To: design office
Subject: kick-off, six-axis robot arm for 165 kg

Our customers are line builders. They put arms into their own welding, handling and palletising cells and want one heavy model that bolts straight in. We plan 400 a year, in the middle of the price range: cost matters, but a stopped line costs the user more.

Targets:
- Payload 165 kg at the flange; reach 2,600 mm from the swing axis to the wrist centre.
- The swing may leave a gap of 15° at most. Shoulder: 65° forward and 55° back from upright. Elbow: 65° down and 90° up from square. Wrist bend: ±110°.
- Speeds of at least 95°/s on the three main axes, 150°/s on roll and bend, and 250°/s at the flange.
- Repeatability ±0.2 mm.
- Mass 1,400 kg at most, for the builders' trucks.
- Mechanical stops on the three main axes that survive a full-speed, full-load overrun without help from the controls.
- Six years of two-shift work at 0 to 45 °C, in dust and splashes (IP54).
- The wrist must be exchangeable on site.

Interfaces:
- Pedestal top 900 × 750 mm. Eight M24 bolts at x = ±218 and ±296, y = ±285 mm from the swing axis; two 20 mm locating pins at x = −290, y = ±205.
- Tool flange to ISO 9409-1-125-6-M10.
- A separate 400 V cabinet, whose leads end in three size 16B rectangular plugs.
- Two 6 bar air lines and eight signal cores, from the base to the upper arm, for the user's tools.

We have our own machine shop and assembly hall. Around us are the usual suppliers: plastics moulders, sheet-metal and welding shops, forges, foundries for iron and light metal, gear cutters, hardeners, platers, board makers and catalogue houses.

---

**What 165 kg does to each joint**

The load is fixed, so I start from the stretched arm. I put the shoulder 305 mm ahead of the swing axis and 655 above the base's sole. The lower arm is 1,040 long. The forearm runs 1,265 to the wrist centre on a line 240 above the elbow, so elbow to wrist is 1,288. With the lower arm 76° forward the reach is 305 + 1,040 sin 76° + 1,288 = 2,602 mm. The flange lies 245 further out.

At the shoulder the payload alone then asks 165 × 9.81 × 2.54 = 4,110 N m. With the arm's own weight I estimate 8,850. At the elbow the payload's longest lever is 1.53 m, or 2,480 N m, and the total is an estimated 3,707.

A 35 N m motor through a 201 to 1 cycloidal reducer gives 35 × 201 × 0.8 = 5,600 N m, and the reducer is rated at 4,900. That can't hold 8,850. A reducer and motor of nearly twice the size would, but they would also swing round with the turntable and draw current just to stand still. A gas cylinder is compact, but its pressure needs watching for six years. I choose a spring balancer behind the shoulder: three nested coils, about 80 N/mm together, preloaded to 10 kN. Its trunnions lie 637 behind the shoulder and its eye is 215 from the axis. At 76° the stroke is 199 mm, the pull 26 kN and the lever 0.214 m, so it gives 5,600 N m. Over the whole travel the drive is left with at most an estimated 4,370.

**Keeping weight off the elbow**

A parallel link would bring the elbow motor down to the shoulder. But such a link nears its dead points at both ends, and I need 155° of elbow travel. So motor 3 sits on the elbow axis and drives a 171 to 1 reducer rated at 3,720 N m. Against 3,707 that is no margin at all, and it decides everything further out.

Wrist motors at the wrist would be simplest. Three of 8 kg there add 24 × 9.81 × 1.265 = 298 N m, which the elbow doesn't have. I group them behind the elbow housing, where their weight is nearly over the axis. Spur pairs turn three coaxial shafts, 61, 38 and 17 mm across, through the forearm. For the same reason forearm, gear case and tilt housing are A356. The forearm's tube is 124 outside and 92 inside; in iron its straight part alone would weigh about 11 kg more and cost 60 N m. At the elbow's peak of 9,300 N m the tube sees about 55 MPa.

The roll axis gets 966 N m, bend 996 and turn 500. With the hand bent, the payload at the flange face takes 165 × 9.81 × 0.245 = 397 from roll or bend. The turn axis would hold the load 300 mm off centre (486 N m), but with so little to spare that reducer 6's rating must be confirmed first. Each axis has its reducer last, so lash in the gears before it is divided. On the swing, 0.2 mm at the centre gear's 94 mm pitch radius, through 50 to 1, is 0.12 mm at the flange.

For exchange on site the two inner shafts end in splined muffs at the forearm's collar. The wrist plugs in and is held by twelve M8 screws. The long shafts and their seals stay behind.

**Nearly a full turn, with cables through the middle**

Cables outside the turntable would snag in a cell, so the swing axis is hollow. Motor 1 stands 125 off centre and drives a hollow gear, 25 to 75 teeth, then a hollow 50 to 1 reducer: 3,140 N m rated, 7,850 peak. With an estimated inertia of 2,370 kg m², full speed takes 0.7 s. A sleeve of 72 bore guards the harness and closes the oil room. In the base the harness lies in one open turn on a plastic sheet and takes up the swing there. Above the deck it runs in a conduit through the lower arm to a support on the gear case. Air and signals end at a plate there.

A fixed stop won't do. At the pin's radius of 270, a pin of 36, two pads of 20 and some 40 of iron cover 116 mm, or 25°. So the pin meets a loose lever that swings 14° each way between two buffers. The controlled range is ±175°, and the gap 10°. The pin is soft S355 and stands free in a slot, so that an overrun (½ × 2,370 × 2.27² = 6.1 kJ) bends it instead of breaking the base.

Shoulder and elbow stop on polyurethane pads that I rate at 0.8 kJ each. At the elbow's upper stop, a lug on the lower arm carries a second pad that meets the first. Together they take the estimated 1.35 kJ.

**Making 400 a year**

Base, turntable, lower arm, elbow housing and wrist body are sand castings in ductile iron. Welded plate would need large fixtures and stress relief for every arm, and the curved lower arm suits it badly. Casting asks for 1.2° of draft, 3 mm of stock on machined faces and openings for the cores. The lower arm stands to one side of the payload, which alone twists it by some 450 N m when it lies forward. It is therefore a hollow box with 12 mm walls, open at the cable windows.

Spur gears are hobbed in 16MnCr5, case hardened and honed; mitres are milled and lapped in pairs, each set by a shim. The drive shafts are turned in C45 with hardened tracks. The connector box is 2 mm sheet, cut, bent and welded at the corners. Motors, reducers, bearings, seals and connectors are bought. I have sized the reducers by class, so a supplier must still confirm them.

Wrist, forearm group and balancer are built apart. The base stands on a trestle and takes reducer 1, the turntable and motor 1. The lower arm follows with reducers 2 and 3, then the balancer, which slides onto its inner trunnion pin with its eye low and swings up into the clevis. Elbow housing, forearm group, motors and wrist come next, then the harness, and last the connector box and the base's cover. Fourteen plugs serve the oil and grease rooms.

**What the arm delivers, and where it falls short**

The changes that I call for below are not yet in the model: it still has the present reducer 3 with its hubs and stops, the present motors 2 and 3, shoulder travel and balancer stroke, and it lacks the crash elements at shoulder and elbow.

- Payload: not shown even with its centre in the flange face, where the elbow's estimated 3,707 N m leave 13 of reducer 3's 3,720. A real load's centre lies further out, so with the arm stretched it must be lighter than 165 kg, because the elbow has nothing left. There the target is missed. Before release reducer 3 must grow to the shoulder's 4,900 N m class, and the hubs and stops round it must grow too; motor 3 can already give 35 × 171 × 0.8 = 4,788. How far out the load may then sit is to be worked out, for shoulder and balancer too.
- Reach: met, 2,602 mm, but just at the shoulder's forward limit of 76°.
- Travel: met. Swing gap 10°, shoulder 76° forward and 64° back, elbow 74° down and 100° up, bend ±125°.
- Speed: partly missed. Gearing and motor speeds reach every target, but at their heaviest load shoulder and elbow ask more power than their motors are rated for. The other axes are to be tested under full load. Swing and elbow 130°/s, shoulder 110, roll 175, bend 170, turn 280. The last needs 46.7 × 96.4 = 4,500 rpm, the motor's limit, so turn slows a little when roll and bend add to it. At its heaviest load the shoulder would need 4,370 × 1.92 / 0.8 = 10.5 kW at full speed, from a motor rated at 5.5, so it can't keep that up. Nor can the elbow, at 3,707 × 2.27 / 0.8 = 10.5 kW. Even 95°/s takes 9.1 and 7.7 kW, and with the load further out up to 4,900 × 1.66 / 0.8 = 10.2 at the shoulder and 4,788 × 1.66 / 0.8 = 9.9 at the elbow, so before release motors 2 and 3 must grow unless their maker confirms the power for repeated two-second strokes.
- Repeatability: to be tested.
- Mass: about 1,200 kg, met on estimate; to be weighed.
- Stops: partly missed. On the swing, 6.1 kJ should bend the pin 35° of the 50 at which it slips off the lever, at the price of a new pin. But the drive's peak of 7,850 N m, pushing on over 13°, adds 1.8 kJ; whether the pin still holds is to be worked out, then tested. The elbow's upper stop can hold only if the drive is cut, and even then motor 3's rotor and the load's weight must be set against the 0.25 kJ that its pads have left. The shoulder's pads and the elbow's lower one do not hold: the payload alone brings 2.0 kJ and 1.0 kJ to a pad of 0.8. There the cabinet needs monitored range limits. The brief rules out such help, so before release shoulder and elbow need soft steel crash elements like the swing's pin, sized for the whole moving arm with the drive still pushing. They need room to bend: back, where the arm would meet the balancer, the shoulder must give up spare travel, and forward, where the reach needs its 76°, the balancer needs more stroke.
- Life: to be tested. Each full stroke takes the springs from some 270 to an estimated 750 MPa. They last only if shot-peened and preset; whether that is enough for six years must be calculated, and so must the reducers' life.
- Temperature and IP54: to be tested. Reducers and motors have O-rings, and the shafts lip seals.
- Wrist exchange: met in construction; the time is to be tested. Side case and tilt housing are reamed together and stay a pair.
- Pedestal: met, the sole is 698 × 650 mm. The sockets reach 468 from the swing axis, so on a pedestal centred there they and their plugs overhang the edge; the builders must be asked if their cells leave room. Floor bolts, pins and tool flange: met.
- Cabinet plugs, air and signals: met. Each socket is coded, so no lead fits another.
- Cost: not costed; a price at 400 a year is still to be drawn up.

design.py (build123d, millimetres) builds the pieces and their assembly, and ends with product, the parts list, where each made piece names the folder of its shop programs. Its other words: bodies: what moves as one, the first standing still; joins: how the copies of a body hold; joints: a tree, each at 0 in the pose drawn; stops: copies that meet at the end of a range; loops: pins that close a linkage; couples: gears, screws, belts and cables; followers: pushed along until they touch; springs: their two ends; order: each copy with the way it comes from, and how far; show: about six seconds of the product at work; stands: false if it is held, hung or bolted down; mounted: what a wall, door or bench holds; pushed: stays until it is moved on; yearly: how many are made in a year; spec: the ratings, loads, sizes and flows of such a product; turn: leaves its place by turning; drives: what moves each axis; tools: tool points with their payload; harnesses: wires and cables with their ends, holds and runs, cut to length; tolerances: datums, sizes and fits that matter, by piece. Part 1 of 5:

FILE: design.py
"""Six-axis floor robot: 165 kg payload, 2,600 reach, spring balancer, wrist driven through three coaxial shafts."""
import math
from collections import namedtuple
from functools import cache

from build123d import *


X, Y, Z = Vector(1, 0, 0), Vector(0, 1, 0), Vector(0, 0, 1)
Reducer = namedtuple("Reducer", "flange pilot carrier length case_from flange_from flange_to sun ratio rated kg")
Motor = namedtuple("Motor", "flange plate body stack length pilot circle screw shaft shaft_length key_length torque kg")
Gear = namedtuple("Gear", "module teeth face bore hub length")
Bevel = namedtuple("Bevel", "teeth face bore hub back")
Spring = namedtuple("Spring", "wire outside coils free hand step")
Bolts = namedtuple("Bolts", "d length grip places")


def at(x, y, z, axis=Z, toward=None):
    """A place whose z points along axis, and whose x points toward."""
    return Plane((x, y, z), toward or (Y if abs(axis.X) > 0.99 else X - axis * axis.X), axis).location


def polar(r, angle):
    return r * math.cos(math.radians(angle)), r * math.sin(math.radians(angle))


def circle_of(r, count, z=0, spread=(0,), axis=Z):
    """Places on a bolt circle: count groups, each at the angles of spread."""
    return [Rot(0, 0, 360 * k / count + a) * at(r, 0, z, axis) for k in range(count) for a in spread]


SHOULDER_X, SHOULDER_Z, LOWER_ARM, ELBOW_OFFSET, FOREARM, FLANGE_FACE = 305, 655, 1040, 240, 1265, 245
TRAVEL = {"swing": (-175, 175), "shoulder": (-76, 64), "elbow": (-74, 100), "roll": (-200, 200), "bend": (-125, 125), "turn": (-360, 360)}
POSE = {"swing": 175, "shoulder": 32.5, "elbow": -24.2, "roll": 7, "bend": -94, "turn": 0}
ARM = Pos(SHOULDER_X, 0, SHOULDER_Z) * Rot(0, -POSE["shoulder"], 0)
FORE = ARM * Pos(0, 0, LOWER_ARM) * Rot(0, -POSE["elbow"], 0)
WRIST = FORE * Pos(FOREARM, 0, ELBOW_OFFSET) * Rot(POSE["roll"], 0, 0)
HAND = WRIST * Rot(0, -90 - POSE["bend"], 0)

# Shop standards
DRAFT, STOCK, PRESS, SLIP = 1.2, 3, 0.03, 0.04
PILOT_PLAY, MOTOR_PLAY = 0.16, 0.05  # of a spigot in its bore; on motors and reducers too it is drawn on the spigot
LEAD, SEAL_LEAD, END_FLOAT = 1, 0.5, 0.1  # lead-in of a bore, the smaller one beside an O-ring's seat, and the float of a pair of bearings
EDGE_BREAK = 0.3  # the programs take this off the cut edges that a hand meets
DOWEL_FLOAT = 1  # the second of two dowels stands in a slot, with this much room toward the first and away from it
SLOPE = math.tan(math.radians(DRAFT))
PITCH = {3: 0.5, 4: 0.7, 5: 0.8, 6: 1, 8: 1.25, 10: 1.5, 12: 1.75, 16: 2, 24: 3}
CLEARANCE = {3: 3.4, 4: 4.5, 5: 5.5, 6: 6.6, 8: 9, 10: 11, 12: 13.5, 16: 17.5, 24: 26}
COUNTERBORE = {4: 8, 5: 10, 6: 11, 8: 15, 10: 18, 12: 20, 16: 26}
HEAD = {3: (5.5, 2.5), 4: (7, 3), 5: (8.5, 4), 6: (10, 5), 8: (13, 6), 10: (16, 8), 12: (18, 10), 16: (24, 14)}  # ISO 4762: head, socket
KEY = {15: (5, 5, 3), 35: (6, 6, 3.5), 60: (6, 6, 3.5)}  # DIN 6885 keys by shaft: width, height, depth in the shaft; the tubes take a small one
MOTOR_KEY = {19: (6, 6, 3.5), 35: (10, 8, 5)}
KEY_LENGTH = {5: 12, 6: 16}
# DIN 471 circlips by shaft, DIN 472 ones for bores of 52 and 62, and lugless SB snap rings for bores of 28 and 47: the groove's diameter and width, the ring's thickness and its free edge
CIRCLIP = {15: (14.3, 1.1, 1, 19), 35: (33, 1.6, 1.5, 41), 50: (47, 2.15, 2, 57), 60: (57, 2.15, 2, 69), 52: (55, 2.15, 2, 46), 62: (65, 2.15, 2, 54),
           28: (28.8, 1.3, 1.2, 24.6), 47: (48.2, 1.6, 1.5, 43.6)}

# Cycloidal reducers, sized and rated after units of their class and not from one catalogue: z = 0 is the carrier's mounting face
REDUCER = {1: Reducer(464, 400, 370, 125, 14, 14, 50, 140, 50, 3140, 80), 2: Reducer(325, 280, 250, 118, 12, 28, 68, 64, 201, 4900, 52),
           3: Reducer(300, 250, 220, 97, 15, 15, 53, 64, 171, 3720, 38), 4: Reducer(216, 168, 150, 78, 8, 33, 70, 78, 73, 1000, 13),
           5: Reducer(196, 160, 144, 72, 8, 32, 52, 78, 100, 1000, 11), 6: Reducer(160, 120, 100, 62, 8, 8, 40, 40, 81, 500, 6)}
BASE_TOP, DECK_SEAT, ARM_SEAT, ELBOW_SEAT, FOREARM_SEAT, WRIST_SEAT, FLANGE_SEAT = 262, 312, -168, -223, 897, -58, -218
R1, R2, R3 = at(0, 0, DECK_SEAT, -Z), at(0, ARM_SEAT, 0, Y), at(0, ELBOW_SEAT, 0, Y)
R4, R5, R6 = at(FOREARM_SEAT - FOREARM, 0, 0, X), at(0, WRIST_SEAT, 0, -Y), at(0, 0, FLANGE_SEAT)
SHOULDER, ELBOW, WRIST_CENTRE = Pos(SHOULDER_X, 0, SHOULDER_Z), Pos(0, 0, LOWER_ARM), Pos(FOREARM, 0, ELBOW_OFFSET)
O_RING_CORD, O_RING_DEPTH, O_RING_WIDTH = 2.5, 2, 3.5
FACE_SEAL = {k: {1: 224, 6: r.sun}.get(k, r.carrier - 12) for k, r in REDUCER.items()}  # bore of the O-ring in each carrier's face; that of axis 1 lies between the oil and the screws
PILOT_SEAL = {4: 74, 5: 24, 6: 46}  # where the wrist reducers carry an O-ring round their pilot

# Servo motors: z = 0 is the flange's face, the shaft points down
MAIN_MOTOR = Motor(180, 20, 162, 250, 295, 114.3, 200, 12, 35, 65, 50, 35, 30)
WRIST_MOTOR = Motor(110, 10, 108, 165, 205, 95, 130, 8, 19, 40, 28, 8, 8)
MOTOR_1_Y, MOTOR_1_SEAT, MOTOR_2_SEAT, MOTOR_3_SEAT = 125, 468, -15, -80
MOTOR_SPIGOT, MOTOR_SHOULDER = 7, 9  # how far the pilot and the shaft's shoulder stand out

# Gears. Spur gears slide onto their keys and are held by a circlip or a screw; mitre gears are pressed on cold.
# The teeth run at up to 21 m/s. They are cut with stock on each flank; after hardening a gear maker hones the spurs to ISO 1328 grade 5 and laps the mitres in pairs.
BACKLASH, FLANK_STOCK = 0.1, 0.04  # what a finished tooth is thinner than half a pitch, and the stock on each flank before that
CENTRE_GEAR, PINION_1, PINION_GAP = Gear(2.5, 75, 22, 84, 100, 38), Gear(2.5, 25, 22, 35, 50, 138), 2  # the gap lies between pinion 1 and its motor's shoulder
WHEEL = {4: Gear(2, 62, 16, 60, 72, 32), 5: Gear(2, 56, 16, 35, 52, 31), 6: Gear(2, 50, 16, 15, 30, 21)}
PINION = {4: Gear(2, 30, 16, 19, 36, 86), 5: Gear(2, 36, 16, 19, 36, 59), 6: Gear(2, 42, 16, 19, 36, 32)}
PINION_SEAT, PINION_WASHER, CLIP_RECESS, WHEEL_COLLAR = 32, (25, 4), (80, 7), {WHEEL[5]: (39, 5), WHEEL[6]: (23, 3)}
GEAR_PLANE, MOTOR_ANGLE, MOTOR_CENTRES = {4: 174, 5: 147, 6: 120}, {4: 135, 5: 45, 6: -45}, 92
SIDE_GEAR, SIDE_GEAR_Y, CENTRE_GEAR_Z = Gear(2, 54, 15, 15, 0, 15), 129.5, 316
BEVEL_MODULE, LARGE_BEVEL, SMALL_BEVEL, SHIM = 3, Bevel(24, 13, 35, 52, 62), Bevel(14, 9, 15, 28, 36), 1  # a shim behind each mitre sets its mounting distance
DROP = SIDE_GEAR.module * SIDE_GEAR.teeth
CENTRE_BEARING = CENTRE_GEAR_Z + CENTRE_GEAR.face + 3

# Bearings and lip seals: bore, outside, width. One ring of a bearing is pressed and the other slides, so no force goes through its balls; clearance C3 allows for the press.
BEARING = {"61820": (100, 125, 13), "6012": (60, 95, 18), "61807": (35, 47, 7), "6902": (15, 28, 7), "6007": (35, 62, 14),
           "6205": (25, 52, 15), "61816": (80, 100, 10), "22206": (30, 62, 20), "6010": (50, 80, 16), "6001": (12, 28, 8)}
TIGHT_OUTSIDE = ("61807", "6902", "61816", "22206", "6001")
NEEDLE_BEARING, STEADY_BEARING, NEEDLE_THRUST = (15, 23, 16), (17, 25, 16), (15, 28, 4)
LIP_SEAL = {"Shaft": (80, 100, 10), "Tube 4": (60, 80, 8), "Tube 5": (37, 47, 7), "Shaft 6": (17, 25, 7), "Eye": (36, 62, 7), "Rod": (40, 48, 4)}

# Base
FOOT, FOOT_HEIGHT, BASE_DECK, BASE_FRONT, BASE_WALL = (672, 650), 35, 227, 362, 18
BASE_BLOCKS = [(-178, 178, 310, 192), (-166, 166, 288, 212), (-324, 0, 143, 180), (-292, 0, 131, 214), (0, BASE_FRONT + 20, 246, BASE_DECK)]  # x0, x1, half width, height
BASE_DRUM, BASE_RING, BASE_WINDOW = 270, 248, (410, 165, 112)
ANCHORS = [(sx * x, sy * 285) for x in (218, 296) for sx in (1, -1) for sy in (1, -1)]  # for eight M24 floor bolts
LOCATORS, LOCATOR_D = [(-290, 205), (-290, -205)], 20
SOLE_COVER, SOLE_RECESS = [(-315, 135, 12), (-250, 135), (-180, 240), (-180, 294, 12), (180, 294, 12), (180, 256), (348, 236, 12)], 8  # half the recess for the base's cover
SOLE_SCREWS = [(-215, 160), (-170, 270), (170, 270), (270, 236)]
STOP_PIN_R, STOP_PIN_ANGLE, STOP_PIN_D, STOP_PIN_TIP = 270, -5, 50, (36, 33)
STOP_PIN_ROOT, STOP_PIN_FREE, STOP_PIN_DEPTH, STOP_PIN_RELIEF = 348, 115, 68, (134, 54)  # the pin stands free in a slot, where it has room to bend
STOP_LEVER_X, LEVER_SEAT, LEVER_HEIGHT, LEVER_WING, LEVER_SWING, LEVER_POSE = 324, BASE_DECK + 2, 34, (20, 72), 14, -10
PIVOT_D, PIVOT_DEPTH, PIVOT_PAD, LEVER_COLLAR = 40, 60, 62, LEVER_HEIGHT + 0.2  # the sleeve that the stop lever turns on
BUFFER_BLOCK = [(289, 38, 5), (319, 38, 4), (298, 120, 8), (352, 120, 6), (352, 140, 30), (322, 190, 10), (266, 165, 10), (272, 110, 40)]
BUFFER, BUFFER_SCREWS, BUFFER_PLATE = (60, 36, 20), 36, 5  # the pad of all the stops
DISC_HOLES, DISC_HOLE_R, GAUGE_PIN = range(135, 226, 15), 280, 12
BOX_FRONT, BOX_HALF, BOX_BOTTOM, BOX_TOP, BOX_SHEET, GASKET = 439, 240, 8, 224, 2, 6
BOX_POSTS = [(y, z) for y in (-222, 222) for z in (30, 200)]
BOX_PLATE, BOX_PLATES = (44, 118, 2), [at(400, s * BOX_HALF, 98, Y * s) for s in (1, -1)]
SOCKET_Y, SOCKET_Z, SOCKET_SIZE, SOCKET_SCREWS = (-182, -112, -42), 108, (114, 43, 29), (103, 32)  # size 16B rectangular connectors
# Each housing has an insert of its own: columns, rows, their pitches, and a contact's cavity. Coding pins stand in two of its four corners, a different two in each
INSERTS = {"Main": (4, 2, 16, 14, 6), "Arm": (8, 2, 8, 14, 5), "Signal": (10, 4, 6, 6, 3)}
INSERT_SIZE, INSERT_Z, INSERT_SEAT, INSERT_EARS = (70, 32), (-10, 28), 14, 2
INSERT_CORNERS = [Pos(0, 0, INSERT_SEAT + INSERT_EARS) * p for p in GridLocations(77.5, 27, 2, 2).local_locations]
AIR_PORTS, USER_PORT = [(25, 165), (82, 165)], (62, 88)
EARTH_AT, EARTH_STUD = [at(322, 244, 112, Y), at(310, -130, BASE_DECK - BASE_WALL, -Z)], at(BOX_FRONT - BOX_SHEET, -77, 185, -X)
BOARD_SIZE, BOARD_HOLES, BOARD_POST, POST_D, BOARD_PLACES = (90, 80), (80, 70), 14, 4.2, {"Encoder": (157, 158), "Brake": (157, 72)}
CELL_AT, CELL_PEGS = (-19, 26), (10.425, 27.375)  # the 2/3 A cell holder's first pin, and its two pegs from there

# Turntable
DECK_TOP, DECK_UNDER, DECK_R, DISC_R, DISC_Z = 380, 337, 250, 300, (302, 327)
DECK = [(-246, 0), (-234, -482, 12), (358, -482, 12), (368, 0), (352, 166, 30), (58, 243), (0, 200)]
DECK_LIP, DECK_SOLE = 348, [(-243, 0), (-231, -470, 12), (290, -470, 12), (301, 0), (296, 150, 20), (0, 190)]
HOUSING_R, HOUSING_Y, RECESS_R, WEB_Y = 192, (-150, 65), 170, (-28, 10)
PIVOT_X, PIVOT_R, BALANCER_Y = -332, 70, -213
WEB_PANEL = [(-205, 425, 10), (-278, 565, 8), (-222, 620, 60), (-208, 742, 10), (60, 778, 10), (60, 425, 10)]
WEB_PADS = [(-81, 50, 744, 766), (-232, -176, 710, 736)]
CABLE_ARCH, RIB_X, ADAPTER_SEAT, BRACKET_SEAT = (104, 500), (205, 326), 374, 368
STOP_R, STOP_ANGLES, STOP_Y = 234, (119, -80), -138
DECK_RIBS, DECK_BLOCK = [(-226, 16), (-89, 16), (38, 16), (197, 48)], (-262, -226, 333, 368)  # ribs: middle and half width at the root
DECK_GATE, GATE_FACE = (-225, 0), (48, 1)  # a spot face takes the runner's stub off
ADAPTER_D, ADAPTER_BORE, PINION_HOLE, SLEEVE_D, SLEEVE_BORE = 132, 72, BEARING["6010"][1], 80, 72
ADAPTER_SPIGOT, PINION_BEARING, PINION_ROOM, PINION_FLOOR, PILOT_RING = 5, 353, 72, 317, (398, 295)
SLEEVE_TOP, SLEEVE_GROOVE = DECK_TOP + 8, 366  # its rim stands above the deck, and an O-ring closes the oil room round it
PILOT_MOUTH = (REDUCER[1].carrier + 10, 5)  # levels the drafted ring for its lead-in
PINION_JOURNAL = [PINION_BEARING + z - MOTOR_1_SEAT + MOTOR_SHOULDER + PINION_GAP + PINION_1.length for z in (0, BEARING["6010"][2])]
BRACKET_Y, BRACKET_TOE, BRACKET_X = (-436, -398), -476, (-232, 335)
GUSSET_END, GUSSET_SEAT = -244, (-270, -196)
BRACKET_DOWELS, BRACKET_DOWEL_SEAT = [(-155, -418), (135, -418)], (12, 18)
BRACKET_DOWEL_AT = [at(x, y, BRACKET_SEAT, -Z) for x, y in BRACKET_DOWELS]

# Balancer: z runs from the trunnions toward the eye
EYE_R, EYE_D, EYE_WIDTH, EYE_SHANK, ROD_D, PIN_D, PIN_SEAT = 215, 84, 40, 72, 40, 40, 45
EYE_PIN_HEAD, TRUNNION_HEAD, BARREL_COLLAR = (68, 9), (100, 10), (148, 252)
COLLAR_TAPER = (5, 20)  # the lower arm clears the collar's front edge while it squeezes its rear buffer
BARREL_R, BARREL_BORE, BARREL_BACK, BARREL_FRONT, CAP_FRONT, TRUNNION = 138, 240, -192, 312, 344, 183
PISTON_REST, PISTON_THICK = -151, 16
SPRINGS = {"Outer": Spring(22, 230, 7.5, 600, "right", 0), "Middle": Spring(18, 176, 9.25, 560, "left", 1), "Inner": Spring(13, 130, 11.5, 530, "right", 2)}  # closed and ground ends
SPRING_STEP, SPRING_PLAY = 10, 2  # on cap and piston a spigot centres each spring, and its top is the seat of the next
EYE = (ARM * Pos(-EYE_R, BALANCER_Y, 0)).position
PIVOT = Vector(PIVOT_X, BALANCER_Y, SHOULDER_Z)
BALANCER = at(*PIVOT, (EYE - PIVOT).normalized(), Y)
EYE_REST = SHOULDER_X - PIVOT_X - EYE_R
STROKE = (EYE - PIVOT).length - EYE_REST
ROD = BALANCER * Pos(0, 0, STROKE)
SPRING_SEAT = BARREL_FRONT - 3
SPRING_LENGTH = SPRING_SEAT - PISTON_REST - STROKE
PISTON_NUT = PISTON_REST - 6
ROD_ENDS = (PISTON_NUT - 26, PISTON_REST + len(SPRINGS) * SPRING_STEP, EYE_REST - EYE_SHANK, EYE_REST - EYE_SHANK + 29)
EYE_THREAD, EYE_DRILL, BUSH_LENGTH, GUIDE_END, GUIDE_SEAT = 33.5, 38.5, 40, 110, 56
FRONT_BUSH = SPRING_SEAT - 4  # behind the press fit of the guide tube
EYE_BORE = at(0, 0, EYE_REST, X)
TRUNNION_STEPS = [(PIN_SEAT + PRESS, 36), (PIN_D - 0.08, 78)]  # press seat and journal

# Lower arm: z along the arm, x forward
HUB_R, TOP_R, FRONT_CURVE, BACK_CURVE, ARM_WALL = 180, 154, 20000, 1120, 12
ARM_FACE, ARM_BELLY, TOP_FACE, TOP_FLOOR, POCKET_FLOOR, WINDOW_FLOOR = -160, -120, -215, -226, -240, -272
CROWN, BELLY_BOW = [(-318, -220), (-390, 520), (-322, 1230)], [(0, 370), (-40, 630), (-90, 900)]
CLEVIS_Y, CLEVIS_GAP, CLEVIS_FLOOR, ZERO_EYE, ZERO_EYE_D = -266, 44, -166, (155, -154), 25
EYE_PIN_STEPS = [(LIP_SEAL["Eye"][0] + PRESS, BALANCER_Y - BEARING["22206"][2] / 2 - CLEVIS_Y - 1), (BEARING["22206"][0], ARM_FACE - CLEVIS_Y - 3)]
EYE_GREASE_HOLE = at(LIP_SEAL["Eye"][0] / 2, 0, EYE_PIN_STEPS[0][1] - 2, X)
ARM_CLAMPS, CLAMP_PAD, CLAMP_SEAT = [(42, 335), (26, 782)], -391, -366
ARM_POCKET, ARM_WINDOW = [(0, 0, 148), (46, 200, 80)], [(10, 892, 62), (0, LOWER_ARM + 4, 112)]
TONGUE_Y, TONGUE_ANGLES = -174, (-112, -66)
LUG_OVERRUN, LUG_BACK, LUG_LAND, LUG_HEEL = 3, -260, 38, (176, 56)  # the elbow's upper stop: degrees past the travel, and the lug's back face, tip and run-out into the tongue

# Elbow housing, gear case and forearm: x along the forearm
CASE_BACK, CASE_SPLIT, CASE_FRONT, CASE_HALF, CASE_Z, CASE_WALL = 95, 160, 228, 144, (-76, 390), 14
CASE_FLOOR, BOSS_FRONT, BOSS_R, ROOT_SEAT, ROOT_D = 206, 243, 126, 237, 210
ELBOW_R, ELBOW_Y, BLOCK_R, BLOCK_HALF, BLOCK_THICK, BLOCK_ANGLES = 153, (-170, -115), 190, 32, 42, (10, 96)
ELBOW_STOP, BLOCK_DOWEL, BLOCK_SCREWS = polar(BLOCK_R, 62), polar(BLOCK_R, 82), [polar(BLOCK_R, a) for a in (50, 74)]
CASE_RIBS = [(62, 56), (30, 40), (-33, 35)]  # height, and how far each runs on over the gear case
STOP_SPIGOT, STOP_DOWEL_D = (32, 14), 16
STOP_DOWEL_SEAT = STOP_DOWEL_D - PRESS  # reamed under the size of its hardened pin, which only this grip holds
CASE_SCREWS = [(-120, 366), (0, 372), (120, 366), (126, 240), (126, 108), (10, 108), (-70, 164), (120, -52), (-52, -58), (-126, 318)]
CASE_DOWELS, USER_ENTRY, BACK_WALL, SCREW_ROOM = [(-126, 240), (126, 30)], (-62, 122), 20, (PINION_WASHER[0] + 3, 7)
CASE_DOWEL_SEAT, CASE_DOWEL_AT = (10, 14), [at(CASE_SPLIT, y, z, -X) for y, z in CASE_DOWELS]
ELBOW_BACK_FACE = [(-121.5, 240, 12), (-45, 240), (-45, 170, 12), (0, 170), (0, 108, 12), (160, 108), (160, 400), (-160, 400), (-160, 304), (-121.5, 304)]
ELBOW_MOTOR_FACE = [(-140, -140), (91, -140), (91, 140), (-140, 140)]
DRY_SEAT, DRY_SEAT_FLOOR = (ELBOW_Y[1], ELBOW_Y[1] + 22, -39, 39), 127  # for the heads of two reducer screws in the dry room
PLATE_SIZE, PLATE_Z, PLATE_PORTS, PLATE_PAD = (164, 88), 36, 42, 6
TUBE_R, TUBE_BORE, COLLAR_R, COLLAR, FOREARM_PADS = 62, 46, 121, (800, 882, 927), (490, 692)
HOSE_END, SUPPORT_Y = (312, 338), (-244, -224)

# Wrist: origin at the wrist centre
NECK_R, NECK_BORE, WRIST_BACK, WRIST_FLANGE_R, HEAD_SEAT, HUB_END = 53, 41, FOREARM_SEAT + REDUCER[4].flange_to - FOREARM, 101, 171, 128
CARTRIDGE_D, CARTRIDGE_FLANGE, CARTRIDGE_SEAT, CARTRIDGE_BACK = 86, 116, WRIST_BACK + 21, WRIST_BACK + 11
CROSS_BEARINGS = (44, 89)
RING_R, RING_Y, COVER_R, COVER_Y = 121, (-124, -64), 112, -144
WRIST_COVER = at(0, RING_Y[0], 0, -Y)
BRIDGE_HALF, BRIDGE_Z, TUNNEL_R = 81, (-178, -130), 34
SIDE_R, SIDE_Y, SIDE_FLOOR, SIDE_COVER, SIDE_ROOM = 69, (104, 150), 128, 7, 58
# The side case is centred by its support bearing alone. It is screwed down where that puts it, and then drilled and reamed with the tilt housing for two dowels
SIDE_RIM = (SIDE_R + SIDE_ROOM) / 2
SIDE_DOWEL, SIDE_DOWELS = (6, 24), [at(x, SIDE_Y[0], z - DROP, Y) for x, z in (polar(SIDE_RIM, a) for a in (-40, -140))]
SIDE_DOWEL_HOLE = (SIDE_DOWEL[0], SIDE_DOWEL[1] / 2 + 2)
TOOL_FLANGE_D, TOOL_CIRCLE, TOOL_PILOT = 160, 125, 80  # ISO 9409-1-125-6-M10

# Places of the drives
M1, M2, M3 = at(0, MOTOR_1_Y, MOTOR_1_SEAT, Z, -X), at(SHOULDER_X, MOTOR_2_SEAT, SHOULDER_Z, Y, -Z), at(0, MOTOR_3_SEAT, 0, Y, -Z)
SHAFT_LINE = at(0, 0, ELBOW_OFFSET, X)
WRIST_MOTORS = {k: at(CASE_BACK, polar(MOTOR_CENTRES, a)[0], ELBOW_OFFSET + polar(MOTOR_CENTRES, a)[1], -X, -Z if k == 4 else Y) for k, a in MOTOR_ANGLE.items()}
ADAPTER = Pos(0, MOTOR_1_Y, ADAPTER_SEAT)
PINION_PIN = WRIST_MOTORS[4] * Pos(0, 0, CASE_BACK - CASE_FLOOR)  # carries the far end of pinion 4
PINION_PIN_SEAT = BEARING["6001"][0] - PRESS  # reamed under the size of its ISO 2338 pin, which only this grip holds
SHAFT_5, SHAFT_6 = WRIST * at(0, 0, 0, X, -Y), WRIST * at(0, 0, 0, X, Y)
BEVEL_5 = WRIST * at(0, 0, 0, Y, -X) * Rot(0, 0, 180 / LARGE_BEVEL.teeth)
UPPER_CROSS = WRIST * at(0, 0, 0, -Y, -X) * Rot(0, 0, 180 / SMALL_BEVEL.teeth)


def in_mesh(place, teeth, mate, mate_teeth, contact):
    """Turns a gear at place until a gap meets its mate's tooth at the point of contact."""
    here, there = ((p.inverse() * Pos(contact)).position for p in (place, mate))
    ways = [Plane(p).z_dir.cross(contact - p.position) for p in (place, mate)]
    lead = math.copysign(1, ways[0].dot(ways[1])) * math.degrees(math.atan2(there.Y, there.X)) * mate_teeth
    return place * Rot(0, 0, math.degrees(math.atan2(here.Y, here.X)) + (180 - lead) / teeth)


WHEEL_AT = {k: line * Pos(0, 0, GEAR_PLANE[k] - FOREARM) for k, line in {4: SHAFT_6, 5: SHAFT_5, 6: SHAFT_6}.items()}
ROTOR_AT = {k: in_mesh(FORE * m, PINION[k].teeth, WHEEL_AT[k], WHEEL[k].teeth, ((FORE * m).position + WHEEL_AT[k].position) / 2) for k, m in WRIST_MOTORS.items()}
ROTOR_1 = in_mesh(M1, PINION_1.teeth, Location(), CENTRE_GEAR.teeth, M1.position / 2)
LOWER_CROSS = in_mesh(HAND * at(0, 0, -DROP, -Y), SIDE_GEAR.teeth, UPPER_CROSS, SIDE_GEAR.teeth, (HAND * Pos(0, 0, -DROP / 2)).position)
BEVEL_6 = in_mesh(HAND * Pos(0, 0, -DROP), SMALL_BEVEL.teeth, LOWER_CROSS, SMALL_BEVEL.teeth, (HAND * Pos(0, 20, -DROP - 20)).position)
LEVER_PIVOT = Pos(STOP_LEVER_X, 0, LEVER_SEAT)
# The buffers are met at swing +-176, shoulder -78 and 65, and elbow -76 and 103; links and conduit are free that far.
# A pad takes 0.8 kJ, and at the elbow's upper stop two meet. Beyond that the swing has its stop pin, and shoulder and elbow are braked by the cabinet's monitored range limits.
# Each shoulder and elbow buffer's face lies in a plane through the axis of what strikes it
SWING_BUFFERS = [LEVER_PIVOT * Rot(0, 0, s * LEVER_SWING) * at(LEVER_WING[0] - BUFFER[2], s * LEVER_WING[1], LEVER_HEIGHT / 2, X) for s in (1, -1)]
SHOULDER_BUFFERS = [SHOULDER * Rot(0, a, 0) * at(s * BUFFER[2], STOP_Y, STOP_R, X * -s, Z) for s, a in zip((1, -1), STOP_ANGLES)]
ELBOW_BUFFERS = [Rot(0, -a, 0) * at(BLOCK_R, TONGUE_Y - BUFFER[1] / 2, s * BUFFER[2], Z * -s) for s, a in zip((1, -1), BLOCK_ANGLES)]
LUG_ANGLE = BLOCK_ANGLES[1] + TRAVEL["elbow"][1] + LUG_OVERRUN
LUG_BUFFER = ELBOW * Rot(0, -LUG_ANGLE, 0) * at(BLOCK_R, TONGUE_Y - BUFFER[1] / 2, BUFFER[2], -Z)
BUFFER_AT = SWING_BUFFERS + SHOULDER_BUFFERS + [FORE * p for p in ELBOW_BUFFERS] + [ARM * LUG_BUFFER]
STOP_BLOCK_AT = Rot(0, -sum(BLOCK_ANGLES) / 2, 0) * at(0, ELBOW_Y[0], 0, -Y)
STOP_PEG, STOP_DOWEL = (at(x, ELBOW_Y[0], z, -Y) for x, z in (ELBOW_STOP, BLOCK_DOWEL))
TRUNNION_PINS = [at(PIVOT_X, WEB_Y[1] - 1, SHOULDER_Z, -Y), at(PIVOT_X, BRACKET_Y[0] + 1, SHOULDER_Z, Y)]
EYE_PIN = at(-EYE_R, CLEVIS_Y + 1, 0, Y)
STOP_PIN = at(*polar(STOP_PIN_R, STOP_PIN_ANGLE), STOP_PIN_ROOT, -Z)
BASE_SIDE_HOLES = [(6, 14, [at(BASE_FRONT, y, z, X) for y, z in BOX_POSTS]), (8, 13, EARTH_AT)]

# Zero marks. At an axis's zero one gauge pin passes through both links: the disc's first hole and the base (swing, 12 H7), the arm's eye and the front lug (shoulder, 25 H7).
# On the other four axes two reamed holes, one on each link, then stand side by side and take the two pins of a gauge bar.
ZERO_SWING, ZERO_SHOULDER = polar(DISC_HOLE_R, DISC_HOLES[0] - POSE["swing"]), SHOULDER * at(ZERO_EYE[0], STOP_Y - BUFFER[1] / 2, ZERO_EYE[1], -Y)
ZERO_HOLE = (6, 9)
ZERO_MARKS = {"lower arm": [ELBOW * Rot(0, -150, 0) * at(TOP_R, TOP_FLOOR - 12, 0, X)], "elbow": [Rot(0, -150, 0) * at(ELBOW_R, ELBOW_Y[0] + 15, 0, X)],
              "forearm": [at(COLLAR_R, 0, COLLAR[2] - 12, X)], "wrist": [at(WRIST_BACK + 17, WRIST_FLANGE_R, 0, Y), at(0, WRIST_SEAT + 8, 78)],
              "hand": [at(RING_R, RING_Y[1] - 18, 0, X), at(-BRIDGE_HALF, 0, BRIDGE_Z[0] + 15, -X)], "flange": [at(-TOOL_FLANGE_D / 2, 0, FLANGE_SEAT - 10, -X)]}

# Places of the cable fittings
POST_LENGTH, STAY_LENGTH, TIE_HOLE = 30, 140, 7
TIE_POSTS = {"turntable": [at(-180, 110, 374), at(75, 200, 372, Z, -Y)], "base": [at(x, y, BASE_DECK - BASE_WALL, -Z, way) for x, y, way in ((208, 70, Vector(-1, -2, 0)), (294, -72, X))], "elbow": [at(CASE_BACK, -32, 183, -X, Vector(0, 0.8, 0.6))]}
TRUNK_D, BUNG_DEPTH, GLIDE_SHEET, GLIDE_OUTLINE = 34, 20, 2, [(0, 0, 235), (-200, 0, 100)]
CONDUIT_D, CLAMP_HEIGHT, CLAMP_SCREWS = 66, 42, 88
DECK_CLAMP = at(92, -268, 373, Z, Vector(*polar(1, -42)))
ARM_CLAMP_AT = [at(x, CLAMP_SEAT, z, Y, Z) for x, z in ARM_CLAMPS]
HOSE_FITTING = at(HOSE_END[0], SUPPORT_Y[1], HOSE_END[1], Y)
PANEL = {"X": [at(BOX_FRONT, y, SOCKET_Z, X, Z) for y in SOCKET_Y], "air": [at(BOX_FRONT, y, z, X) for y, z in AIR_PORTS], "user": at(BOX_FRONT, *USER_PORT, X)}
CODING = {coded: [place * p for k, place in enumerate(PANEL["X"]) for n, p in enumerate(INSERT_CORNERS) if (n in (0, k + 1)) == coded] for coded in (True, False)}
GROMMET = at(CASE_BACK - STOCK, *USER_ENTRY, -X)
USER_PLATE = at(CASE_FRONT + PLATE_PAD, 0, PLATE_Z, X)
BOARD_AT = {name: at(BOX_FRONT - BOX_SHEET - BOARD_POST, y, z, -X, -Y) for name, (y, z) in BOARD_PLACES.items()}
BOARD_POSTS = [place * hole for place in BOARD_AT.values() for hole in GridLocations(*BOARD_HOLES, 2, 2).local_locations]
PLUGS = {"turntable": [at(s * 72, 48, 376) for s in (-1, 1)] + [at(SHOULDER_X, MOTOR_2_SEAT, SHOULDER_Z + s * 115, Y) for s in (1, -1)],  # an inlet and an outlet for each oil room
         "elbow": [at(CASE_BACK, -92, 226, -X), at(CASE_BACK, -12, 150, -X), at(-106, MOTOR_3_SEAT, 0, Y), at(0, MOTOR_3_SEAT, -106, Y)],
         "hand": [at(0, COVER_Y + 3, 0, -Y), at(0, SIDE_Y[1] + SIDE_COVER, 0, Y)]}
# Axis 1 drains through its carrier into a gallery in the carrier's rim, and from there, at any swing, through the fixed case and a pipe to the outside of the base
DRAIN_ANGLE, DRAIN_Z, DRAIN_R, DRAIN_BORE, DRAIN_PIPE, DRAIN_HOLE = 140, 195, 88, 8, (14, 86), (18, 40)
DRAIN = Rot(0, 0, DRAIN_ANGLE) * at(REDUCER[1].pilot / 2 - 1, 0, DRAIN_Z, X)
DRAIN_PLUG, DRAIN_BUSH = DRAIN * Pos(0, 0, DRAIN_PIPE[1]), Rot(0, 0, DRAIN_ANGLE) * at(BASE_DRUM + 1, 0, DRAIN_Z, X)
TAPER_PLUGS = {"wrist": [at(CARTRIDGE_SEAT - 6, 0, s * WRIST_FLANGE_R, Z * s) for s in (1, -1)], "hand": [at(BRIDGE_HALF, 0, BRIDGE_Z[1] - 13, X)]}
GREASE_WAY = {"wrist": 44, "hand": 58}


def motor_screws(m, places):
    return [place * hole for place in places for hole in circle_of(m.circle / 2, 4, m.plate, (45,))]


# Screwed joints: each place is the seat of a head. Those of the reducers lie in the reducer's frame
CARRIER_BOLTS = {1: Bolts(16, 130, 105, circle_of(165, 6, 105, (-12, 0, 12))), 2: Bolts(16, 120, 96, circle_of(100, 3, 96, (-36, -18, 0, 18, 36))),
                 3: Bolts(16, 100, 76, circle_of(86, 3, 76, (-33, -11, 11, 33))), 4: Bolts(10, 80, 60, circle_of(58, 3, 60, (-20, 0, 20))),
                 5: Bolts(10, 70, 55, circle_of(57, 3, 55, (-20, 0, 20))), 6: Bolts(10, 25, 8, circle_of(31, 10, -8, (-3,), -Z))}
CASE_3_HOLES, CASE_3_COVERED = circle_of(138, 24, 108, (7.5,)), (1, 2, 3, 20, 21, 22)  # the walls of the elbow housing cover six holes
CASE_BOLTS = {1: Bolts(12, 40, 20, circle_of(217, 16, 30, (0,), -Z)), 2: Bolts(12, 110, 85, circle_of(152, 16, 153, (11.25,))),
              3: Bolts(12, 90, 55, [p for n, p in enumerate(CASE_3_HOLES) if n not in CASE_3_COVERED]), 4: Bolts(8, 50, 25, circle_of(92.5, 12, 95, (15,))),
              5: Bolts(8, 35, 20, circle_of(89, 12, 52, (15,))), 6: Bolts(6, 35, 24, circle_of(68, 12, 16, (15,), -Z))}
BOLTS = {
    "Base cover screw": Bolts(5, 10, BOX_SHEET, [at(x, s * y, SOLE_RECESS - BOX_SHEET, -Z) for x, y in SOLE_SCREWS for s in (1, -1)]),
    "Sleeve screw": Bolts(5, 16, 6, [R1 * p for p in circle_of(52, 4, REDUCER[1].length + 6, (45,))]),
    "Centre gear screw": Bolts(6, 25, 15, circle_of(62, 6, CENTRE_GEAR_Z + 15)),
    "Adapter screw": Bolts(8, 90, 76, [ADAPTER * p for p in circle_of(49, 4, 76)]),
    "Main motor screw": Bolts(12, 35, MAIN_MOTOR.plate, motor_screws(MAIN_MOTOR, [M1, M2, FORE * M3])),
    "Wrist motor screw": Bolts(8, 20, WRIST_MOTOR.plate, motor_screws(WRIST_MOTOR, [FORE * m for m in WRIST_MOTORS.values()])),
    "Bracket screw": Bolts(16, 45, 20, [at(x, -418, BRACKET_SEAT - 20, -Z) for x in (-185, -125, -25, 100, 270)]),
    "Balancer cap screw": Bolts(8, 35, 18, [BALANCER * p for p in circle_of(127, 12, BARREL_FRONT + 18, (15,))]),
    "Balancer lid screw": Bolts(5, 12, 4, [BALANCER * p for p in circle_of(64, 4, BARREL_BACK - 4, (45,), -Z)]),
    "Stop lever screw": Bolts(12, 100, 82, [LEVER_PIVOT * Pos(0, 0, 82 - PIVOT_DEPTH)]),
    "Buffer screw": Bolts(6, 16, BUFFER_PLATE, [b * p for b in BUFFER_AT for p in circle_of(BUFFER_SCREWS / 2, 2, BUFFER_PLATE)]),
    "Trunnion screw": Bolts(6, 16, 4, [t * p for t in TRUNNION_PINS for p in circle_of(37, 4, -4, (45,), -Z)]),
    "Eye pin screw": Bolts(5, 12, 4, [ARM * EYE_PIN * p for p in circle_of(26, 3, -4, (60,), -Z)]),
    "Pinion screw": Bolts(6, 16, PINION_WASHER[1] + 1, [p * at(0, 0, -MOTOR_SHOULDER - PINION_SEAT - PINION_WASHER[1], -Z) for p in ROTOR_AT.values()]
                          + [WHEEL_AT[6] * at(0, 0, -PINION_WASHER[1], -Z)]),
    "Gear case screw": Bolts(10, 70, 53, [FORE * at(CASE_SPLIT - 53, y, z, -X) for y, z in CASE_SCREWS]),
    "Forearm screw": Bolts(12, 55, ROOT_SEAT - CASE_FLOOR, [FORE * SHAFT_LINE * p for p in circle_of(76, 12, CASE_FLOOR, (0,), -Z)]),
    "Elbow stop screw": Bolts(12, 90, 56 + STOP_SPIGOT[1], [FORE * STOP_PEG * Pos(0, 0, 56)]),
    "Stop block screw": Bolts(12, 50, 29, [FORE * at(x, ELBOW_Y[0] - 29, z, -Y) for x, z in BLOCK_SCREWS]),
    "Support screw": Bolts(8, 50, 37, [FORE * at(194, -CASE_HALF - 39, z, -Y) for z in (248, 281)]),
    "Cartridge screw": Bolts(5, 12, 4, [WRIST * at(0, 0, 0, X) * p for p in circle_of(51, 4, CARTRIDGE_SEAT - 4, (45,), -Z)]),
    "Wrist cover screw": Bolts(4, 16, 7, [HAND * at(0, RING_Y[0], 0, -Y) * p for p in circle_of(107, 6, 7)]),
    "Side case screw": Bolts(8, 30, 15, [HAND * at(s * x, SIDE_Y[0] + 15, z, Y) for x, z in ((36, -141), (14, -155)) for s in (1, -1)]),
    "Side cover screw": Bolts(4, 12, 3, [HAND * at(polar(SIDE_RIM, a)[0], SIDE_Y[1] + 3, polar(SIDE_RIM, a)[1] - DROP * (a < 0), Y) for a in (15, 90, 165, -15, -90, -165)]),
    "Box screw": Bolts(6, 12, BOX_SHEET, [at(BOX_FRONT, y, z, X) for y, z in BOX_POSTS]),
    "Socket screw": Bolts(4, 10, BOX_SHEET, [s * p * at(0, 0, -BOX_SHEET, -Z) for s in PANEL["X"] for p in GridLocations(*SOCKET_SCREWS, 2, 2).local_locations]),
    "Insert screw": Bolts(3, 8, INSERT_EARS, CODING[False]),
    "Board screw": Bolts(3, 8, 1.6, [p * Pos(0, 0, 1.6) for p in BOARD_POSTS]),
    "User plate screw": Bolts(4, 10, 3, [FORE * USER_PLATE * p * Pos(0, 0, 3) for p in GridLocations(PLATE_SIZE[0] - 16, PLATE_SIZE[1] - 16, 2, 2).local_locations]),
    "Arm clamp screw": Bolts(6, 35, CLAMP_SEAT - CLAMP_PAD, [ARM * c * at(0, s * CLAMP_SCREWS / 2, CLAMP_PAD - CLAMP_SEAT, -Z) for c in ARM_CLAMP_AT for s in (1, -1)]),
    "Deck clamp screw": Bolts(5, 25, 14, [DECK_CLAMP * Pos(0, s * CLAMP_SCREWS / 2, 14) for s in (1, -1)]),
    "Hose fitting screw": Bolts(5, 16, 6, [FORE * HOSE_FITTING * p for p in circle_of(50, 4, 6, (45,))]),
}


# ---------------------------------------------------------------- features

def side(y):
    """Sketch plane for (x, z) at y; it faces -y."""
    return Plane.XZ.offset(-y)


def across(x):
    """Sketch plane for (y, z) at x; it faces +x."""
    return Plane.YZ.offset(x)


def outline(points):
    """A polygon; a third number rounds that corner."""
    turning = sum(a[0] * b[1] - a[1] * b[0] for a, b in zip(points, [*points[1:], points[0]]))
    with BuildSketch() as sketch:
        Polygon(*[p[:2] for p in (points if turning > 0 else points[::-1])], align=None)
        for p in points:
            if len(p) > 2:
                fillet(sketch.vertices().sort_by_distance((p[0], p[1], 0))[0], p[2])
    return sketch.sketch


def panel(x0, x1, y0, y1, r):
    return outline([(x0, y0, r), (x1, y0, r), (x1, y1, r), (x0, y1, r)])


def belt(*circles):
    """The outline round circles (x, y, r), given anticlockwise."""
    def normal(a, b):
        return math.degrees(math.atan2(b[1] - a[1], b[0] - a[0]) - math.acos((a[2] - b[2]) / math.dist(a[:2], b[:2])))

    def on(c, angle):
        return Vector(c[:2]) + Vector(polar(c[2], angle))

    with BuildSketch() as sketch:
        with BuildLine():
            for k, c in enumerate(circles):
                after = circles[(k + 1) % len(circles)]
                a, b = normal(circles[k - 1], c), normal(c, after)
                if c[2]:
                    ThreePointArc(on(c, a), on(c, a + (b - a) % 360 / 2), on(c, b))
                Line(on(c, b), on(after, b))
        make_face()
    return sketch.sketch


def slab(sketch, plane, amount):
    with BuildPart() as part:
        extrude(plane * sketch, amount, plane.z_dir)
    return part.part


def drafted(sketch, plane, amount, edge=0, draft=DRAFT):
    """A wall that leans in from the plane, with its far edge rounded."""
    face = sketch.face()
    with BuildPart() as part:
        extrude(face if face.normal_at().Z > 0 else -face, abs(amount), taper=draft)
        if edge:
            fillet(part.faces().filter_by(Plane.XY).sort_by(Axis.Z)[-1].edges(), edge)
    return plane * (part.part if amount > 0 else part.part.mirror(Plane.XY))


def revolved(points, place=Location()):
    """A round body from its half section (r, z)."""
    with BuildPart() as part:
        revolve(Plane.XZ * outline(points), Axis.Z)
    return place * part.part


def rod(d, z0, z1, place=Location(), bore=0):
    return revolved([(bore / 2, z0), (d / 2, z0), (d / 2, z1), (bore / 2, z1)], place)


def turned(start, outside, inside=(), edge=0.5):
    """A stepped round body from (diameter, up to z) outside and inside, with its outer corners chamfered."""
    def stairs(steps):
        return [(d / 2, z) for (d, end), begin in zip(steps, [start] + [s[1] for s in steps]) for z in (begin, end)]

    corners, points = [Vector(p) for p in stairs(outside) + stairs(inside or [(0, outside[-1][1])])[::-1]], []
    corners = [p for k, p in enumerate(corners) if p.X or (p - corners[k - 1]).cross(corners[(k + 1) % len(corners)] - p).length]
    for k, p in enumerate(corners):
        a, b = p - corners[k - 1], corners[(k + 1) % len(corners)] - p
        broken = edge and p.X and a.cross(b).Z > 0 and min(a.length, b.length) > 2 * edge + 0.6
        points += [p - a.normalized() * edge, p + b.normalized() * edge] if broken else [p]
    return revolved([(p.X, p.Y) for p in points])


def bored(*steps, lead=LEAD):
    """What a stepped bore (diameter, depth) takes out below z = 0, with a lead-in at its mouth; a third number gives a deeper step one too."""
    points, top = [(0, 0)], 0
    for d, depth, *edge in [(*steps[0], lead), *steps[1:]]:
        points += [(d / 2 + sum(edge), top), (d / 2, top - sum(edge)), (d / 2, -depth)]
        top = -depth
    return revolved(list(dict.fromkeys(points + [(0, top)])))


def drilled(d, depth, point=140):
    return revolved([(0, 0), (d / 2, 0), (d / 2, -depth), (0, -depth - d / 2 / math.tan(math.radians(point / 2)))])


@cache
def tapped(d, depth):
    """A blind thread, with the tap drill three pitches deeper."""
    r, end = (d - PITCH[d]) / 2, depth + 3 * PITCH[d]
    return revolved([(0, 0), (d / 2, 0), (d / 2, -depth), (r, -depth), (r, -end), (0, -end - 0.364 * r)])


def cut(shape, *places):
    add([place * shape for place in places or [Location()]], mode=Mode.SUBTRACT)


def thread_depth(b):
    return math.ceil(b.length - b.grip + 1.5 * PITCH[b.d])

def tapped_row(b, frame=Location(), which=slice(None)):
    """Thread, depth and mouths of the holes that the screws b go into."""
    return b.d, thread_depth(b), [frame * p * Pos(0, 0, -b.grip) for p in b.places[which]]


def tap_for(b, frame=Location(), which=slice(None)):
    d, depth, mouths = tapped_row(b, frame, which)
    cut(tapped(d, depth), *mouths)


def drill_for(b, frame=Location(), sink=0, which=slice(None)):
    """Clearance holes under the heads, and counterbores above them."""
    hole = rod(CLEARANCE[b.d], -b.grip, 0)
    cut(hole + rod(COUNTERBORE[b.d], 0, sink) if sink else hole, *[frame * p for p in b.places[which]])


def dowel_seats(d, depth, first, second):
    """A reamed hole locates the piece on the first dowel; a slot that points at it clocks the piece on the second."""
    with BuildPart(mode=Mode.PRIVATE) as slot:
        with BuildSketch(Plane(second.position, first.position - second.position, Plane(second).z_dir)):
            SlotCenterToCenter(2 * DOWEL_FLOAT, d)
        extrude(amount=-depth)
    return [first * (rod(d, -depth, 0) + drilled(d - 0.3, depth + 4)), slot.part]


def pressed(d):
    """The ground bore of a piece that is pressed onto a shaft of d."""
    return d - PRESS / 2


def clip_groove(d, z, way=1):
    """The span of the groove for a circlip that bears on a face at z, from above it (way 1) or below."""
    return tuple(sorted((z, z + way * CIRCLIP[d][1])))


def groove_for(d, z, way=1):
    groove = CIRCLIP[d][0]
    cut(rod(max(groove, d + 2), *clip_groove(d, z, way), bore=groove * (groove < d)))


def seal_seat(d):
    return d + 2 * O_RING_WIDTH, O_RING_DEPTH


def sealed_pilot(d, depth):
    """A pilot bore with an O-ring's seat round its mouth."""
    return bored(seal_seat(d), (d, depth, SEAL_LEAD), lead=0)


def keyway_top(d, keys=KEY):
    return d / 2 + keys[d][1] - keys[d][2] + 0.3


def keyway(d, z0, z1, keys=KEY):
    w, top = keys[d][0] / 2, keyway_top(d, keys)
    return slab(outline([(0, -w), (top, -w), (top, w), (0, w)]), Plane.XY.offset(z0), z1 - z0)


def key_place(d, z, keys=KEY):
    return at(d / 2 - keys[d][2], 0, z, X, Z)


def key(d, length=None, keys=KEY):
    width, height, _ = keys[d]
    with BuildPart() as part:
        with BuildSketch():
            SlotOverall(length or KEY_LENGTH[width], width)
        extrude(amount=height)
    return part.part


def hexagon(af, z0, z1):
    return slab(outline([polar(af / math.sqrt(3), 60 * k) for k in range(6)]), Plane.XY.offset(z0), z1 - z0)


def plug_hole(depth):
    """M10 x 1 oil port with its spot face."""
    return revolved([(0, 6), (9, 6), (9, 0), (5, 0), (5, -11), (4.5, -11), (4.5, -depth), (0, -depth)])


def taper_ports(link):
    cut(rod(10, -11, 0) + drilled(9, GREASE_WAY[link], 118), *TAPER_PLUGS[link])


def zero_marks(link):
    cut(drilled(*ZERO_HOLE, 118), *ZERO_MARKS[link])


# ---------------------------------------------------------------- castings: the raw body with its stock, the cored room, then the cuts

@cache
def base_body():
    floor, (fx, fy) = Plane.XY.offset(-STOCK), (FOOT[0] / 2, FOOT[1] / 2)
    with BuildPart() as part:
        add(revolved([(0, -STOCK), (BASE_DRUM + 5, -STOCK), (BASE_DRUM, BASE_DECK - 3, 6), (BASE_RING + 1, BASE_DECK - 3, 4), (BASE_RING, BASE_TOP + STOCK), (0, BASE_TOP + STOCK)]))
        for x0, x1, half, height in BASE_BLOCKS:
            add(drafted(panel(x0, x1, -half, half, 14), floor, height + STOCK, 5))
        for s in (1, -1):
            add(drafted(panel(-fx, -160, s * 125, s * fy, 26), floor, FOOT_HEIGHT + STOCK, 5))
            add(drafted(panel(160, fx, s * 125, s * fy, 26), floor, FOOT_HEIGHT + STOCK, 5))
            add(drafted(outline([(x, s * y, r) for x, y, r in BUFFER_BLOCK]), Plane.XY.offset(BASE_DECK), 37, 4))
        add(revolved([(0, -2), (PIVOT_PAD / 2, -2), (PIVOT_PAD / 2 - 1, STOCK), (0, STOCK)], LEVER_PIVOT))
        cut(drafted(panel(-70, 55, -340, -296, 6), Plane.XY.offset(200), -34))
        split(bisect_by=across(BASE_FRONT + STOCK), keep=Keep.BOTTOM)
    return part.part


@cache
def base_room():
    floor, bore, (width, height, z) = Plane.XY.offset(-STOCK), REDUCER[1].pilot / 2, BASE_WINDOW
    with BuildPart() as part:
        add(revolved([(0, -STOCK), (BASE_DRUM - BASE_WALL, -STOCK), (BASE_DRUM - BASE_WALL - 5, 202, 20), (bore + 4, 202), (bore + 4, 232), (bore - STOCK, 240), (bore - STOCK, BASE_TOP + STOCK), (0, BASE_TOP + STOCK)]))
        for (x0, x1, half, top), wall in zip(BASE_BLOCKS[::2], (BASE_WALL + 10, BASE_WALL, BASE_WALL)):
            add(drafted(panel(x0 + BASE_WALL, min(x1, BASE_FRONT - 8) - BASE_WALL, wall - half, half - wall, 20), floor, top + STOCK - BASE_WALL, 10))
        add(slab(panel(-width / 2, width / 2, z - height / 2, z + height / 2, 30), across(BASE_FRONT + STOCK), -60))
        add(DRAIN * slab(panel(-16, 16, -13, 13, 6), Plane.XY, 45))
        cut(revolved([(0, 0), (46, 0), (44, -PIVOT_DEPTH - 40, 8), (0, -PIVOT_DEPTH - 40)], LEVER_PIVOT))
        cut(slab(panel(bore + 5, STOP_LEVER_X, -20, 20, 8), Plane.XY.offset(LEVER_SEAT), -PIVOT_DEPTH))  # a rib ties the lever's boss to the ring
    return part.part


def pivot_room():
    return rod(PIVOT_D - 2 * STOCK, STOCK - PIVOT_DEPTH, STOCK, LEVER_PIVOT)


def buffer_seat(place):
    """What the end mill takes off a stop block of the base."""
    with BuildPart() as part:
        with BuildSketch(Plane(((place * Pos(0, 0, 10)).position - Z * (BUFFER[1] / 2)), Plane(place).x_dir, Z)):
            SlotCenterToCenter(BUFFER[0], 20)
        extrude(amount=2 * BUFFER[1])
    return part.part


def sole_outline():
    return outline(SOLE_COVER + [(x, -y, *r) for x, y, *r in SOLE_COVER[::-1]])


def make_base():
    with BuildPart() as part:
        add(base_body())
        cut(base_room())
        split(bisect_by=Plane.XY)
        split(bisect_by=across(BASE_FRONT), keep=Keep.BOTTOM)
        cut(rod(2 * BASE_DRUM, BASE_TOP, BASE_TOP + 10))
        cut(sealed_pilot(REDUCER[1].pilot, 32), Pos(0, 0, BASE_TOP))
        tap_for(CASE_BOLTS[1], R1)
        cut(bored((46, 2), (CLEARANCE[24], FOOT_HEIGHT), lead=0), *[Pos(x, y, FOOT_HEIGHT) for x, y in ANCHORS])
        cut(rod(LOCATOR_D, 0, FOOT_HEIGHT), *[Pos(x, y) for x, y in LOCATORS])
        cut(rod(PIVOT_PAD + 2, 0, 10) + bored((PIVOT_D, PIVOT_DEPTH)), LEVER_PIVOT)
        for place in SWING_BUFFERS:
            cut(buffer_seat(place))
        tap_for(BOLTS["Buffer screw"], which=slice(4))
        cut(rod(GAUGE_PIN, -10, 0) + drilled(GAUGE_PIN - 0.3, 12), Pos(*ZERO_SWING, BASE_DECK))
        tap_for(BOLTS["Stop lever screw"])
        for d, depth, places in BASE_SIDE_HOLES:
            cut(tapped(d, depth), *places)
        cut(tapped(8, 16), *TIE_POSTS["base"])
        cut(drilled(*DRAIN_HOLE, 118), DRAIN_BUSH)
        cut(slab(sole_outline(), Plane.XY, SOLE_RECESS))
        tap_for(BOLTS["Base cover screw"])
    return part.part


def wedge(z0, z1):
    """A level layer that thins toward both sides, for draft from the plane y = 0."""
    lean = 500 * SLOPE
    return slab(outline([(-500, z0 + lean), (0, z0), (500, z0 + lean), (500, z1 - lean), (0, z1), (-500, z1 - lean)]), across(-500), 1000)


def stop_lug(angle):
    way, seat, tip = math.copysign(1, angle), BUFFER[2], STOP_R + BUFFER[0] / 2 + 3
    return Pos(SHOULDER_X, SHOULDER_Z) * Rot(0, 0, -angle) * outline([(way * seat, 180), (way * seat, tip, 3), (way * (seat + 36), tip, 8), (way * (seat + 92), 150)])


@cache
def turntable_body():
    hub, foot = (SHOULDER_X, SHOULDER_Z), DECK_TOP - 20
    housing = belt((SHOULDER_X - HOUSING_R, foot, 0), (362, foot, 0), (*hub, HOUSING_R))
    web = belt((-238, foot, 0), (SHOULDER_X, foot, 0), (*hub, HOUSING_R - 6), (PIVOT_X, SHOULDER_Z, PIVOT_R))
    with BuildPart() as part:
        add(slab(outline(DECK), Plane.XY, 400) & wedge(DECK_LIP, DECK_TOP))
        add(slab(outline(DECK_SOLE), Plane.XY, 400) & wedge(DECK_UNDER, DECK_TOP))
        add(rod(2 * DECK_R, 0, 400) & wedge(DISC_Z[0], DECK_TOP))
        add(rod(2 * DISC_R, 0, 400) & wedge(*DISC_Z))
        add(rod(PILOT_RING[0], 0, 400) & wedge(PILOT_RING[1], DISC_Z[1]))
        for y in (-100, 55):  # the stop pin's boss
            add(drafted(panel(236, 316, DISC_Z[0] - 2, foot, 8), side(0), -y, 5))
        for x, half in DECK_RIBS:
            rib = drafted(outline([(x - half, DECK_SEAT), (x + half, DECK_SEAT), (x + half, DECK_TOP - 8), (x - half, DECK_TOP - 8)]), side(0), 474)
            add(rib & slab(outline([(0, DECK_SEAT), (-240, DECK_SEAT), (-480, DECK_UNDER - 2), (-480, DECK_TOP), (0, DECK_TOP)]), across(x - half), 2 * half))
        add(slab(panel(*DECK_BLOCK, 4), side(-202), 38))
        for y in WEB_Y:
            add(drafted(web, side(0), -y, 5))
        cut(drafted(outline(WEB_PANEL), side(WEB_Y[1]), 9, draft=25))
        for pad in WEB_PADS:
            add(drafted(panel(*pad, 5), side(0), -WEB_Y[1] - 3, 2))
        for y in HOUSING_Y:
            add(drafted(housing, side(0), -y, 8))
        for angle, y in zip(STOP_ANGLES, (-60, -20)):
            add(slab(stop_lug(angle), side(y), y - STOP_Y + BUFFER[1] / 2))
        for x in RIB_X:
            rib = drafted(panel(x - 14, x + 14, foot, 500, 10), side(0), -170)
            add(rib & slab(outline([(0, foot), (0, 478), (72, 478, 10), (168, foot)]), across(x - 20), 40))
        cut(revolved([(0, STOCK), (RECESS_R - 5, STOCK), (RECESS_R, 76), (RECESS_R + 4, 81), (0, 81)], M2))
    return part.part


def stop_pin_relief(stock=0):
    with BuildPart() as part:
        with BuildSketch(Plane(STOP_PIN).offset(stock)):
            SlotOverall(*[size - 2 * stock for size in STOP_PIN_RELIEF], rotation=90)
        extrude(amount=STOP_PIN_ROOT - PILOT_RING[1])
    return part.part


@cache
def turntable_rooms():
    r, (width, top) = REDUCER[2], CABLE_ARCH
    seat, back, pilot = r.flange_to - STOCK, r.length + 6, REDUCER[1].carrier / 2 - STOCK
    shoulder = revolved([(0, 10), (r.flange / 2 + 5, 10), (r.flange / 2 + 5, seat), (r.pilot / 2 - STOCK, seat), (r.pilot / 2 - STOCK, seat + 20), (r.pilot / 2 + 2, seat + 25),
                         (r.pilot / 2 + 2, back, 4), (50, back), (50, 160), (0, 160)], SHOULDER * R2)
    gears = revolved([(0, 290), (pilot, 290), (pilot, DECK_SEAT - STOCK), (104, DECK_SEAT - STOCK), (102, CENTRE_BEARING, 3), (0, CENTRE_BEARING)])
    arch = slab(outline([(-width / 2, DECK_TOP), (width / 2, DECK_TOP), (width / 2, top, 48), (-width / 2, top, 48)]), side(20), 60)
    hollow = slab(outline([(131, 362, 12), (343, 362, 12), (395, 490, 4), (131, 600, 4)]), side(HOUSING_Y[1] - 18), HOUSING_Y[1] - HOUSING_Y[0] - 36) - rod(2 * HOUSING_R - 14, 0, 240, SHOULDER * R2)
    boss = -STOP_PIN_DEPTH - 17  # round the stop pin's seat, with a rib in the line of the blow
    hollow -= [rod(STOP_PIN_D + 34, boss, 0, STOP_PIN), slab(panel(-16, 16, -80, 80, 8), Plane(STOP_PIN), boss)]
    pin = stop_pin_relief(STOCK) + rod(STOP_PIN_D - 2 * STOCK, STOCK - STOP_PIN_DEPTH, STOCK, STOP_PIN)
    return shoulder, gears, arch, pin, hollow + slab(panel(201, 226, -110, 30, 12), Plane.XY.offset(290), 80)
